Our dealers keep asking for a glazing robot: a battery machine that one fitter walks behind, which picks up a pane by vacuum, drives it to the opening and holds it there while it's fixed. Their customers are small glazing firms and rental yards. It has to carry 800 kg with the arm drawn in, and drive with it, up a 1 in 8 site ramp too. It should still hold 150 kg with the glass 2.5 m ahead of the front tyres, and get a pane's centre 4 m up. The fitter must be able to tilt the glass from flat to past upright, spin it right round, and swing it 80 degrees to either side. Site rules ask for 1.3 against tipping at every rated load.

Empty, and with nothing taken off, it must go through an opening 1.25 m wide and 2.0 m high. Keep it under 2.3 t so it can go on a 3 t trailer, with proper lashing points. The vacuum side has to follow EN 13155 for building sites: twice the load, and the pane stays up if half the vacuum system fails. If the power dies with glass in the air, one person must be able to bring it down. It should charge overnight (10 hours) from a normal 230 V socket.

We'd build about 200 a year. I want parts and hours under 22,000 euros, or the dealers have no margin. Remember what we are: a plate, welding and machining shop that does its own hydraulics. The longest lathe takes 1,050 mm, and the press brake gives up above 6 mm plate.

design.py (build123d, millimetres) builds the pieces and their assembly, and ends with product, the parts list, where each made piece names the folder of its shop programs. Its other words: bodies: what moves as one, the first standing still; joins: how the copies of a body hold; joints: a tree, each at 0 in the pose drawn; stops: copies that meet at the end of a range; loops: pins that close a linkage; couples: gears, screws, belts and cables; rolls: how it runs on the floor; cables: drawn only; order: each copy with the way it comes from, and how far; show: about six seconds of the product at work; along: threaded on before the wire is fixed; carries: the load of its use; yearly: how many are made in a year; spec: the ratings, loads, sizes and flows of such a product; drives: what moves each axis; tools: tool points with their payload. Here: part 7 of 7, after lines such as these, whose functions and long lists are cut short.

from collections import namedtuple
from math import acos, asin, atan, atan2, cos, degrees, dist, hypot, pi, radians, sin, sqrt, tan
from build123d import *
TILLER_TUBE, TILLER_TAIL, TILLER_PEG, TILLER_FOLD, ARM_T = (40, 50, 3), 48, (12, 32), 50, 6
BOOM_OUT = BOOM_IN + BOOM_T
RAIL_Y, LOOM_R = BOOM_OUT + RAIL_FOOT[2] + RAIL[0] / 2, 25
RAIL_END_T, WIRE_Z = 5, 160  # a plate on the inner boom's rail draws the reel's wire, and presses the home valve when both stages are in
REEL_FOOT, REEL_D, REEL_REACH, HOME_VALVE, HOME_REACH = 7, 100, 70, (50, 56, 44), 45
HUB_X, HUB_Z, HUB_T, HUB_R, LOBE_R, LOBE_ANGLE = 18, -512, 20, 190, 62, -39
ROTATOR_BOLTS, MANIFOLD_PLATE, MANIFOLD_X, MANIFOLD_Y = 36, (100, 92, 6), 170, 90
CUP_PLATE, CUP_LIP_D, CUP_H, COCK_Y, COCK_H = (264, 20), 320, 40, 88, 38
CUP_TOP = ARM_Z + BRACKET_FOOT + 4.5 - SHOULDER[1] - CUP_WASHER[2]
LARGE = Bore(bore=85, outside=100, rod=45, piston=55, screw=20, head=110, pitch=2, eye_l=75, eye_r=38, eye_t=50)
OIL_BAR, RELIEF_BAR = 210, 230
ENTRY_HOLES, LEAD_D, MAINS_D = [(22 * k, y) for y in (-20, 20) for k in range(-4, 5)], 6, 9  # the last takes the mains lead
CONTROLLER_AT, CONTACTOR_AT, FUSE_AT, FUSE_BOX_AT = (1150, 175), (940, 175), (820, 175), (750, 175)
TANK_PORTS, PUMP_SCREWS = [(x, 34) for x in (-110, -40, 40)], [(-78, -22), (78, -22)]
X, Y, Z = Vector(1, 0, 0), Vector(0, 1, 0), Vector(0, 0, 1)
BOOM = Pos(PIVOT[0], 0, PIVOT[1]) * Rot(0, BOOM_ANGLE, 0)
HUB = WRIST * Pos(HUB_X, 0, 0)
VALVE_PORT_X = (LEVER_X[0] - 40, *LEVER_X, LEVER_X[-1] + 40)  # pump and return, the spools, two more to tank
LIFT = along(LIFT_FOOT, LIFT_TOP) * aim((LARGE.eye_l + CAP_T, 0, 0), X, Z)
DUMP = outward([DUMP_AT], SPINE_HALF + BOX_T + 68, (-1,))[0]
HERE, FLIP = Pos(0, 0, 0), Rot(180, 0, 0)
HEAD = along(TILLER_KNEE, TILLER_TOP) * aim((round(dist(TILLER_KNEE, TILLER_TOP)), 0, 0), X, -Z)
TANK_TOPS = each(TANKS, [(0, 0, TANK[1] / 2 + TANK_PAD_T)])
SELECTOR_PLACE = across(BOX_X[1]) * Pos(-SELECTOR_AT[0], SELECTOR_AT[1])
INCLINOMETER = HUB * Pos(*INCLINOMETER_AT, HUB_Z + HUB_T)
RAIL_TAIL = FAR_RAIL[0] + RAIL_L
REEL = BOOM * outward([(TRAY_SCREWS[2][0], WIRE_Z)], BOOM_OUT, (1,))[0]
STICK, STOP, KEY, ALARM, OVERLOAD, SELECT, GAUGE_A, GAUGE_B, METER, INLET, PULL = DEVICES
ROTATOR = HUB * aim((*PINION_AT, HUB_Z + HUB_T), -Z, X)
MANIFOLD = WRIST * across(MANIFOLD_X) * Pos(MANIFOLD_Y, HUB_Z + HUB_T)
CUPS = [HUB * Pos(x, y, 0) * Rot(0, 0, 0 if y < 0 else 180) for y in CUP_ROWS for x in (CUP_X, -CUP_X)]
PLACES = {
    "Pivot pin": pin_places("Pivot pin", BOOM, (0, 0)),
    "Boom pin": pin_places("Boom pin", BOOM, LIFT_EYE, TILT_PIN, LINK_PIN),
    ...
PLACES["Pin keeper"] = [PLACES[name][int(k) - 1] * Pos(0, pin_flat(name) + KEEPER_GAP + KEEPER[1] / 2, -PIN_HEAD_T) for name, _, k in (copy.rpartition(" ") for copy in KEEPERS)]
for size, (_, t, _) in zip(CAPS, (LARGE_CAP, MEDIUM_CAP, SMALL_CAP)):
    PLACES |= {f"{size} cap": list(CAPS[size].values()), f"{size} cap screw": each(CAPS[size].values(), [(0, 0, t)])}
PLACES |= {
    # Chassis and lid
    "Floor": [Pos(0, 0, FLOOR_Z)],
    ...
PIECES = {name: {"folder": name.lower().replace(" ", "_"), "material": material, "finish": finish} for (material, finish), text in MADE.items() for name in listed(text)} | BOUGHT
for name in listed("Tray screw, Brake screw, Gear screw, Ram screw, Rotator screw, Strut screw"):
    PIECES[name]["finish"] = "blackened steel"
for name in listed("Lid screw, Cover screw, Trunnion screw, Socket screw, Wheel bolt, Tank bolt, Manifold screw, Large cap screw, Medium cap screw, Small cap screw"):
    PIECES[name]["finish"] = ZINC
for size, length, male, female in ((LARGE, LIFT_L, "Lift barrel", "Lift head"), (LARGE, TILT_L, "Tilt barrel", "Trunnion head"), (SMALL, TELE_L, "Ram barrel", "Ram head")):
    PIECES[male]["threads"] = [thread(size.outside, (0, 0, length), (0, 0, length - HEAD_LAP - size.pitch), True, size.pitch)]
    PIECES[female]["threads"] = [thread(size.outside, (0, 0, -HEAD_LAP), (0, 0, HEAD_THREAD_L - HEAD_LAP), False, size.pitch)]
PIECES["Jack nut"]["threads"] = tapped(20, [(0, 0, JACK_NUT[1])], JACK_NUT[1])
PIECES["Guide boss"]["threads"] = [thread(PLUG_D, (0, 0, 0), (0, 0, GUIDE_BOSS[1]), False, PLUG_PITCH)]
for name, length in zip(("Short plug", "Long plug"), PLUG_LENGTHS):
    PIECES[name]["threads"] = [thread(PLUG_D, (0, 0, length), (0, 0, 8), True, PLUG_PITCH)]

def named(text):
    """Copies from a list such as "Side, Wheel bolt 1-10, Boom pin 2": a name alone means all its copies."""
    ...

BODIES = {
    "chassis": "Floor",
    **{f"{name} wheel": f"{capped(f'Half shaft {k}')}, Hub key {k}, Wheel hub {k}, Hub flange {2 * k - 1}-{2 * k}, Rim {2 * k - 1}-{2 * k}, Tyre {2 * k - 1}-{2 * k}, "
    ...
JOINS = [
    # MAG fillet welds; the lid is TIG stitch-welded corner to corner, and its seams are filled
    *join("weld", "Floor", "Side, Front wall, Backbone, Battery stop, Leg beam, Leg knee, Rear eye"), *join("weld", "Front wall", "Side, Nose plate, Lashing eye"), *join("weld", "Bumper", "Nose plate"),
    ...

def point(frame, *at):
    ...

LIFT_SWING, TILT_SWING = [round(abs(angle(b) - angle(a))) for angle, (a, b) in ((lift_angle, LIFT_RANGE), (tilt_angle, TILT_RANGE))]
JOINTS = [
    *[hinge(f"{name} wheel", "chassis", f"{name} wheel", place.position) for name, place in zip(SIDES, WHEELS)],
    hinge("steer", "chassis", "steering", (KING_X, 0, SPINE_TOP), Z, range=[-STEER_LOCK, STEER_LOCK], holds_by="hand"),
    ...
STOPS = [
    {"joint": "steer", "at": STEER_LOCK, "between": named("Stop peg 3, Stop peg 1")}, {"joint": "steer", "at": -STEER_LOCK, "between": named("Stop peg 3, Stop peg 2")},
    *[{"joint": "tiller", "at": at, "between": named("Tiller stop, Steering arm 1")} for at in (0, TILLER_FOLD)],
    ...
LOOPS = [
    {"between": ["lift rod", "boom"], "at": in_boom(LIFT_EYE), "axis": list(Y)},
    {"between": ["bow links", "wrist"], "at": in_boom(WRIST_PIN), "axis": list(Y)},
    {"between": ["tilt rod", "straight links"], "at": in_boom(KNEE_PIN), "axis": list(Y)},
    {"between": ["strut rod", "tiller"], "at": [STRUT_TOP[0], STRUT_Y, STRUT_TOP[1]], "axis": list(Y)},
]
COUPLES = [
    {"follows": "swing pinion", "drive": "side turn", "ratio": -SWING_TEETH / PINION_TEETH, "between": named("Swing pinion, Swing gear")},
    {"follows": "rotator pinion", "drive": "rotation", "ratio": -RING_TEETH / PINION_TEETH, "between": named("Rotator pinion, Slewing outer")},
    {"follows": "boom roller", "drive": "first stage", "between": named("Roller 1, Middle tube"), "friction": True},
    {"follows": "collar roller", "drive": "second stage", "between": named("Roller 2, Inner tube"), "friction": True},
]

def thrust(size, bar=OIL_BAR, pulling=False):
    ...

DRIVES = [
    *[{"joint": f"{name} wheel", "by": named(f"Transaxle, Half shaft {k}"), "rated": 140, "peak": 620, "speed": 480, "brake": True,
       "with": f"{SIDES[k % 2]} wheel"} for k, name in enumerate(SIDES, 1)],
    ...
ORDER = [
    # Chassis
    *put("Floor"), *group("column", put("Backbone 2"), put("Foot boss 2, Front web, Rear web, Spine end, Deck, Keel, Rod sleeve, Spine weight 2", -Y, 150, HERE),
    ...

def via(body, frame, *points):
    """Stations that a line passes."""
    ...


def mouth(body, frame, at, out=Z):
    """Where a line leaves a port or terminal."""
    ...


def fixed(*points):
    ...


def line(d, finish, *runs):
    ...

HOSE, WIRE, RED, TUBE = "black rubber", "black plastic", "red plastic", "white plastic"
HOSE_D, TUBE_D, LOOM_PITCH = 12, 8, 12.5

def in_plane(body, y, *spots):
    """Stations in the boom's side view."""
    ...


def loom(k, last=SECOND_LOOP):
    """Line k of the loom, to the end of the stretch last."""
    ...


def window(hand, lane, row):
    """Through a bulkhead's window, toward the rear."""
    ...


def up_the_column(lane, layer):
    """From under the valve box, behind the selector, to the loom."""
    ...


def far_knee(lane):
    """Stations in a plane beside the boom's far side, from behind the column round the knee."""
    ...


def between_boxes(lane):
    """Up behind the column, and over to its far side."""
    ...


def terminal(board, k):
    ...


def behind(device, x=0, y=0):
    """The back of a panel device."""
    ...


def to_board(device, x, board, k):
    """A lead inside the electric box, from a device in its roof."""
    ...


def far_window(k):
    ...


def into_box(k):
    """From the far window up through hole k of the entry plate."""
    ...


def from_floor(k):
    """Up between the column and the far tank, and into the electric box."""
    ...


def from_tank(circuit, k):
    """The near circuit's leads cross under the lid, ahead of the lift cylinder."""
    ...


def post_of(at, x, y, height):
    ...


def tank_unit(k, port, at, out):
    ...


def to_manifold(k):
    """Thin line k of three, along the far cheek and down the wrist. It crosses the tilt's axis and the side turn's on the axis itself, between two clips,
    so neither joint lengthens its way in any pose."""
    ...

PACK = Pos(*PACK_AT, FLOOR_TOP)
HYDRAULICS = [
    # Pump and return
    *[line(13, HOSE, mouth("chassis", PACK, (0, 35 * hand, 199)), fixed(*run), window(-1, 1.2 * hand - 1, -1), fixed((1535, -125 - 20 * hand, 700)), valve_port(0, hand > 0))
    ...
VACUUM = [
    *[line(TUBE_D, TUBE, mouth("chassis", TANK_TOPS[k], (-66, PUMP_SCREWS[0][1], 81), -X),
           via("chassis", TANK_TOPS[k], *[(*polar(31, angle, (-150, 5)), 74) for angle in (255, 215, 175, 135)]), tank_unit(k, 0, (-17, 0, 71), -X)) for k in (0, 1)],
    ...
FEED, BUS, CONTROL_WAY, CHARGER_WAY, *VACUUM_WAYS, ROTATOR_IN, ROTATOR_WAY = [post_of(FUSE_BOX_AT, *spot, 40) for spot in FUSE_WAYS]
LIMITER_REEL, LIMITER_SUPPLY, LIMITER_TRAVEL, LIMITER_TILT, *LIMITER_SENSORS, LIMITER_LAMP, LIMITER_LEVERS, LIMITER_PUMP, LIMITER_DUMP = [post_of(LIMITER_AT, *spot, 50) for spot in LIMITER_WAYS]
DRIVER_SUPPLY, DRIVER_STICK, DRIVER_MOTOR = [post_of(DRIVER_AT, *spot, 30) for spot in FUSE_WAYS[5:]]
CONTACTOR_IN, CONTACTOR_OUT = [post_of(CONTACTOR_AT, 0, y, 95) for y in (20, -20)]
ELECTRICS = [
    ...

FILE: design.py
    line(LEAD_D, WIRE, post_of(CONTROLLER_AT, -70, 20, 56), fixed((1050, 150, 330), (985, 112, 430)), from_floor(13), fixed((1700, 165, 930)), behind(SELECT, 0, 5)),
    # Load limiter
    line(LEAD_D, RED, LIMITER_SUPPLY, fixed((995, 190, 305), (1010, 135, 490), (1025, 120, 540), (1205, 95, 660)), window(1, -3.2, 0), fixed((1560, 110, 670), (1670, 155, 720)),
         into_box(16)[-2:], fixed((1635, 175, 945)), behind(KEY, -5, 5)),
    *[line(5, WIRE, mouth("lift barrel", place, (0, 0, 60)), via("lift barrel", LIFT, (150, -40 - 8 * k, 150), (140, -95, 150 + 8 * k)), fixed((1015 - 20 * k, 150, 400)), end)
      for k, (place, end) in enumerate(zip(PLACES["Load sensor"], LIMITER_SENSORS))],
    line(LEAD_D, WIRE, LIMITER_REEL, fixed((1060, 205, 340), (1290, 215, 320), (1366, 205, 440), (1376, 203, 600)), window(1, 3.2, 0), fixed((1560, 195, 640), (1740, 60, 660)),
         between_boxes(4), far_knee(4), in_plane("boom", 145, (-215, 195)), mouth("boom", REEL, (REEL_REACH - REEL_D / 2 + 1, 0, RAIL_Y - BOOM_OUT), -X)),
    line(2, "stainless steel", mouth("boom", REEL, (REEL_REACH + REEL_D / 2 + 10, 0, RAIL_Y - BOOM_OUT), X), mouth("inner boom", BOOM, (RAIL_TAIL, RAIL_Y, WIRE_Z), X)),
    line(5, WIRE, LIMITER_TILT, fixed((975, 195, 300), (900, 195, 300)), DRIVER_MOTOR),
    line(5, WIRE, mouth("yoke", INCLINOMETER, (0, 30, 14), Y), via("yoke", HUB, (10, 204, HUB_Z + 36), (105, 180, HUB_Z + 50)), mouth("yoke", MANIFOLD, (MANIFOLD_PLATE[0] / 2 - 2, 40, -14), X)),
    line(5, WIRE, LIMITER_TRAVEL, fixed((1035, 188, 300), (1072, 178, 300)), post_of(CONTROLLER_AT, -70, 0, 56)),
    line(5, WIRE, LIMITER_DUMP, fixed((980, 110, 390), (975, 0, 545), (1120, -135, 675), (1320, -175, 655)), window(-1, 1.3, -1), fixed((1535, -205, 720), (1522, -205, 880), (1530, -185, 975)),
         mouth("chassis", DUMP, (0, 34, 30), Y)),
    line(4, WIRE, behind(KEY, -5, 5), fixed((1612, 178, 990), (1680, 178, 990)), behind(OVERLOAD, 0, 5)),
    line(LEAD_D, WIRE, LIMITER_LAMP, fixed((1005, 150, 340), (985, 122, 420)), from_floor(4), fixed((1660, 150, 920)), behind(OVERLOAD)),
    line(LEAD_D, WIRE, LIMITER_LEVERS, fixed((985, 140, 400), (990, 0, 560), (1120, -120, 690), (1320, -190, 665)), window(-1, 2.4, -1), fixed((1515, -190, 720), (1512, -150, 880)),
         mouth("chassis", HERE, (VALVE_PORT_X[0] - 18, -110, 940), -X)),
    line(5, WIRE, LIMITER_PUMP, fixed((1015, 110, 370), (1000, -50, 392), (1130, -130, 396), (1194, -160, 392)), mouth("chassis", PACK, (175, 0, 185), X)),
    # The two vacuum circuits
    *[lead for k, way_out in enumerate(VACUUM_WAYS) for lead in (
        line(LEAD_D, RED, way_out, fixed((775 - 25 * k, 150, 345), (880, 105, 455 + 15 * k)), from_floor(11 + k), fixed((1600 + 8 * k, 175, 920)), behind(KEY, 5 * k)),
        to_board(KEY, 3 + 3 * k, k, 0), to_board(SELECT, 6 * k - 3, k, 1), to_board(ALARM, 6 * k - 3, k, 2),
        line(LEAD_D, WIRE, tank_unit(k, 1, (0, 0, 58), Z), via("chassis", TANK_TOPS[k], (-40, 45, 110)), from_tank(k, 5 * k + 3), terminal(k, 3)),
        line(LEAD_D, WIRE, mouth("chassis", TANK_TOPS[k], (40, PUMP_SCREWS[0][1], 66)), via("chassis", TANK_TOPS[k], (25, -5, 125)), from_tank(k, 5 * k + 2), terminal(k, 4)),
        line(LEAD_D, WIRE, tank_unit(k, 2, (0, 0, 84), Z), via("chassis", TANK_TOPS[k], (15, 45, 130)), from_tank(k, 5 * k + 1), terminal(k, 5)),
        line(LEAD_D, WIRE, mouth("chassis", PLACES["Vacuum switch"][2 + k], (0, 0, 58)), via("chassis", TANK_TOPS[k], (150, 40, 60), (110, 50, 125)), from_tank(k, 5 * k), terminal(k, 6)))],
    line(4, WIRE, behind(ALARM, 0, 5), fixed((1670, 175, 995), (1720, 175, 995)), behind(SELECT, 0, -5)),
    # Tiller head, through the tube, to the controller
    line(7, WIRE, mouth("tiller", HEAD, (0, 0, -45), -Z), via("tiller", PLACES["Tiller tube"][0], (0, 0, 60)),
         via("tiller", PLACES["Tiller crank"][0], (6, 0, 110), (12.5, 0, 20), (12.5, 0, -TILLER_TAIL)),
         via("steering", HERE, (1860, 5, 690)), fixed((1810, 70, 670), (1750, 105, 610), (1620, 170, 620)), far_window(16)[::-1], fixed((1372, 190, 600), (1362, 190, 450), (1290, 205, 330)),
         post_of(CONTROLLER_AT, 70, 50, 56)),
    # Selector and rotator
    line(5, WIRE, behind(STICK, 5), fixed((1560, -195, 950), (1640, -190, 770), (1750, -185, 730), (1838, -196, 745), (1866, -216, 820)), mouth("chassis", SELECTOR_PLACE, (-55, 0, 45))),
    line(7, RED, CONTACTOR_OUT, fixed((900, 125, 335), (800, 135, 305)), ROTATOR_IN),
    line(7, RED, ROTATOR_WAY, fixed((760, 125, 300), (840, 150, 295)), DRIVER_SUPPLY),
    line(LEAD_D, WIRE, DRIVER_STICK, fixed((890, 100, 380), (930, 10, 500), (1000, -60, 620), (1150, -150, 712), (1330, -190, 690)), window(-1, 2.6, 0), fixed((1520, -185, 730), (1520, -165, 900)),
         behind(STICK, -5)),
    line(TUBE_D, WIRE, DRIVER_MOTOR, fixed((865, 100, 380), (905, 10, 500), (985, -70, 620), (1150, -165, 700), (1330, -170, 680)), window(-1, 1.2, 0), fixed((1660, -160, 660)),
         up_the_column(2, 1), loom(6), to_manifold(0)),
    line(7, WIRE, mouth("yoke", MANIFOLD, (2 - MANIFOLD_PLATE[0] / 2, 30, -14), -X), via("yoke", HUB, (125, -10, HUB_Z + 48), (105, -80, HUB_Z + 70)), mouth("yoke", ROTATOR, (-25, 0, -90), -X)),
]
CABLES = HYDRAULICS + VACUUM + ELECTRICS

product = {
    "name": "Glass installation vacuum lifter",
    "yearly": 200,
    "pieces": PIECES,
    "bodies": {name: named(text) for name, text in BODIES.items()},
    "joins": JOINS,
    "joints": JOINTS,
    "stops": STOPS,
    "loops": LOOPS,
    "couples": COUPLES,
    "drives": DRIVES,
    # Load chart, upright pane and level boom, with 1.3 against tipping: 800 kg drawn in, 500 at 600 out, 300 at 1,200 out, 200 at 1,800 out.
    # Fully out it takes 300 kg with the boom 30 degrees up. The load limiter lets the boom no higher than 45 degrees. Only the largest load can be listed
    "tools": [{"on": "Beam-1", "at": point(HUB, 0, 0, CUP_TOP - CUP_H), "payload_kg": 800}],
    "carries": [{"on": named("Cup plate"), "newtons": 7850}],
    "rolls": {"along": [-1, 0, 0], "wheels": [["near wheel", "Tyre-2"], ["far wheel", "Tyre-4"], ["rear wheel", "Rear tyre-1"]]},
    "cables": CABLES,
    "order": ORDER,
    "show": [
        {"move": {"lift cylinder": -70}, "seconds": 0.6},
        {"move": {"lift cylinder": 100, "tilt cylinder": -140, "tiller": 35}, "seconds": 1.3},
        {"move": {"roll": 500, "rotation": 90}, "seconds": 1.2},
        {"move": {"lift cylinder": 205, "tilt cylinder": -112, "first stage": 600, "second stage": 600}, "seconds": 1.5},
        {"move": {"side turn": 35, "steer": 30}, "seconds": 0.8},
        {"move": {"side turn": 0, "steer": 0, "tiller": 0}, "seconds": 0.6},
    ],
    "spec": {"grams": 1900000, "volts": 24,
             "loads": [{"in": barrel, "bar": OIL_BAR} for barrel in named("Lift barrel, Tilt barrel, Ram barrel")],
             "flows": [{"of": "air", "bar": 0.8, "in": point(CUPS[0], 0, COCK_Y, CUP_TOP - CUP_PLATE[1] + 1), "out": point(CUPS[0], 0, COCK_Y, CUP_TOP + COCK_H - 1), "bore": 5}],
             "work": [{"drive": "lift cylinder", "by": "fluid", "out": "boom lift", "travel": LIFT_SWING, "rated": thrust(LARGE)},
                      {"drive": "tilt cylinder", "by": "fluid", "out": "head tilt", "travel": TILT_SWING, "rated": thrust(LARGE, pulling=True)}]},
}
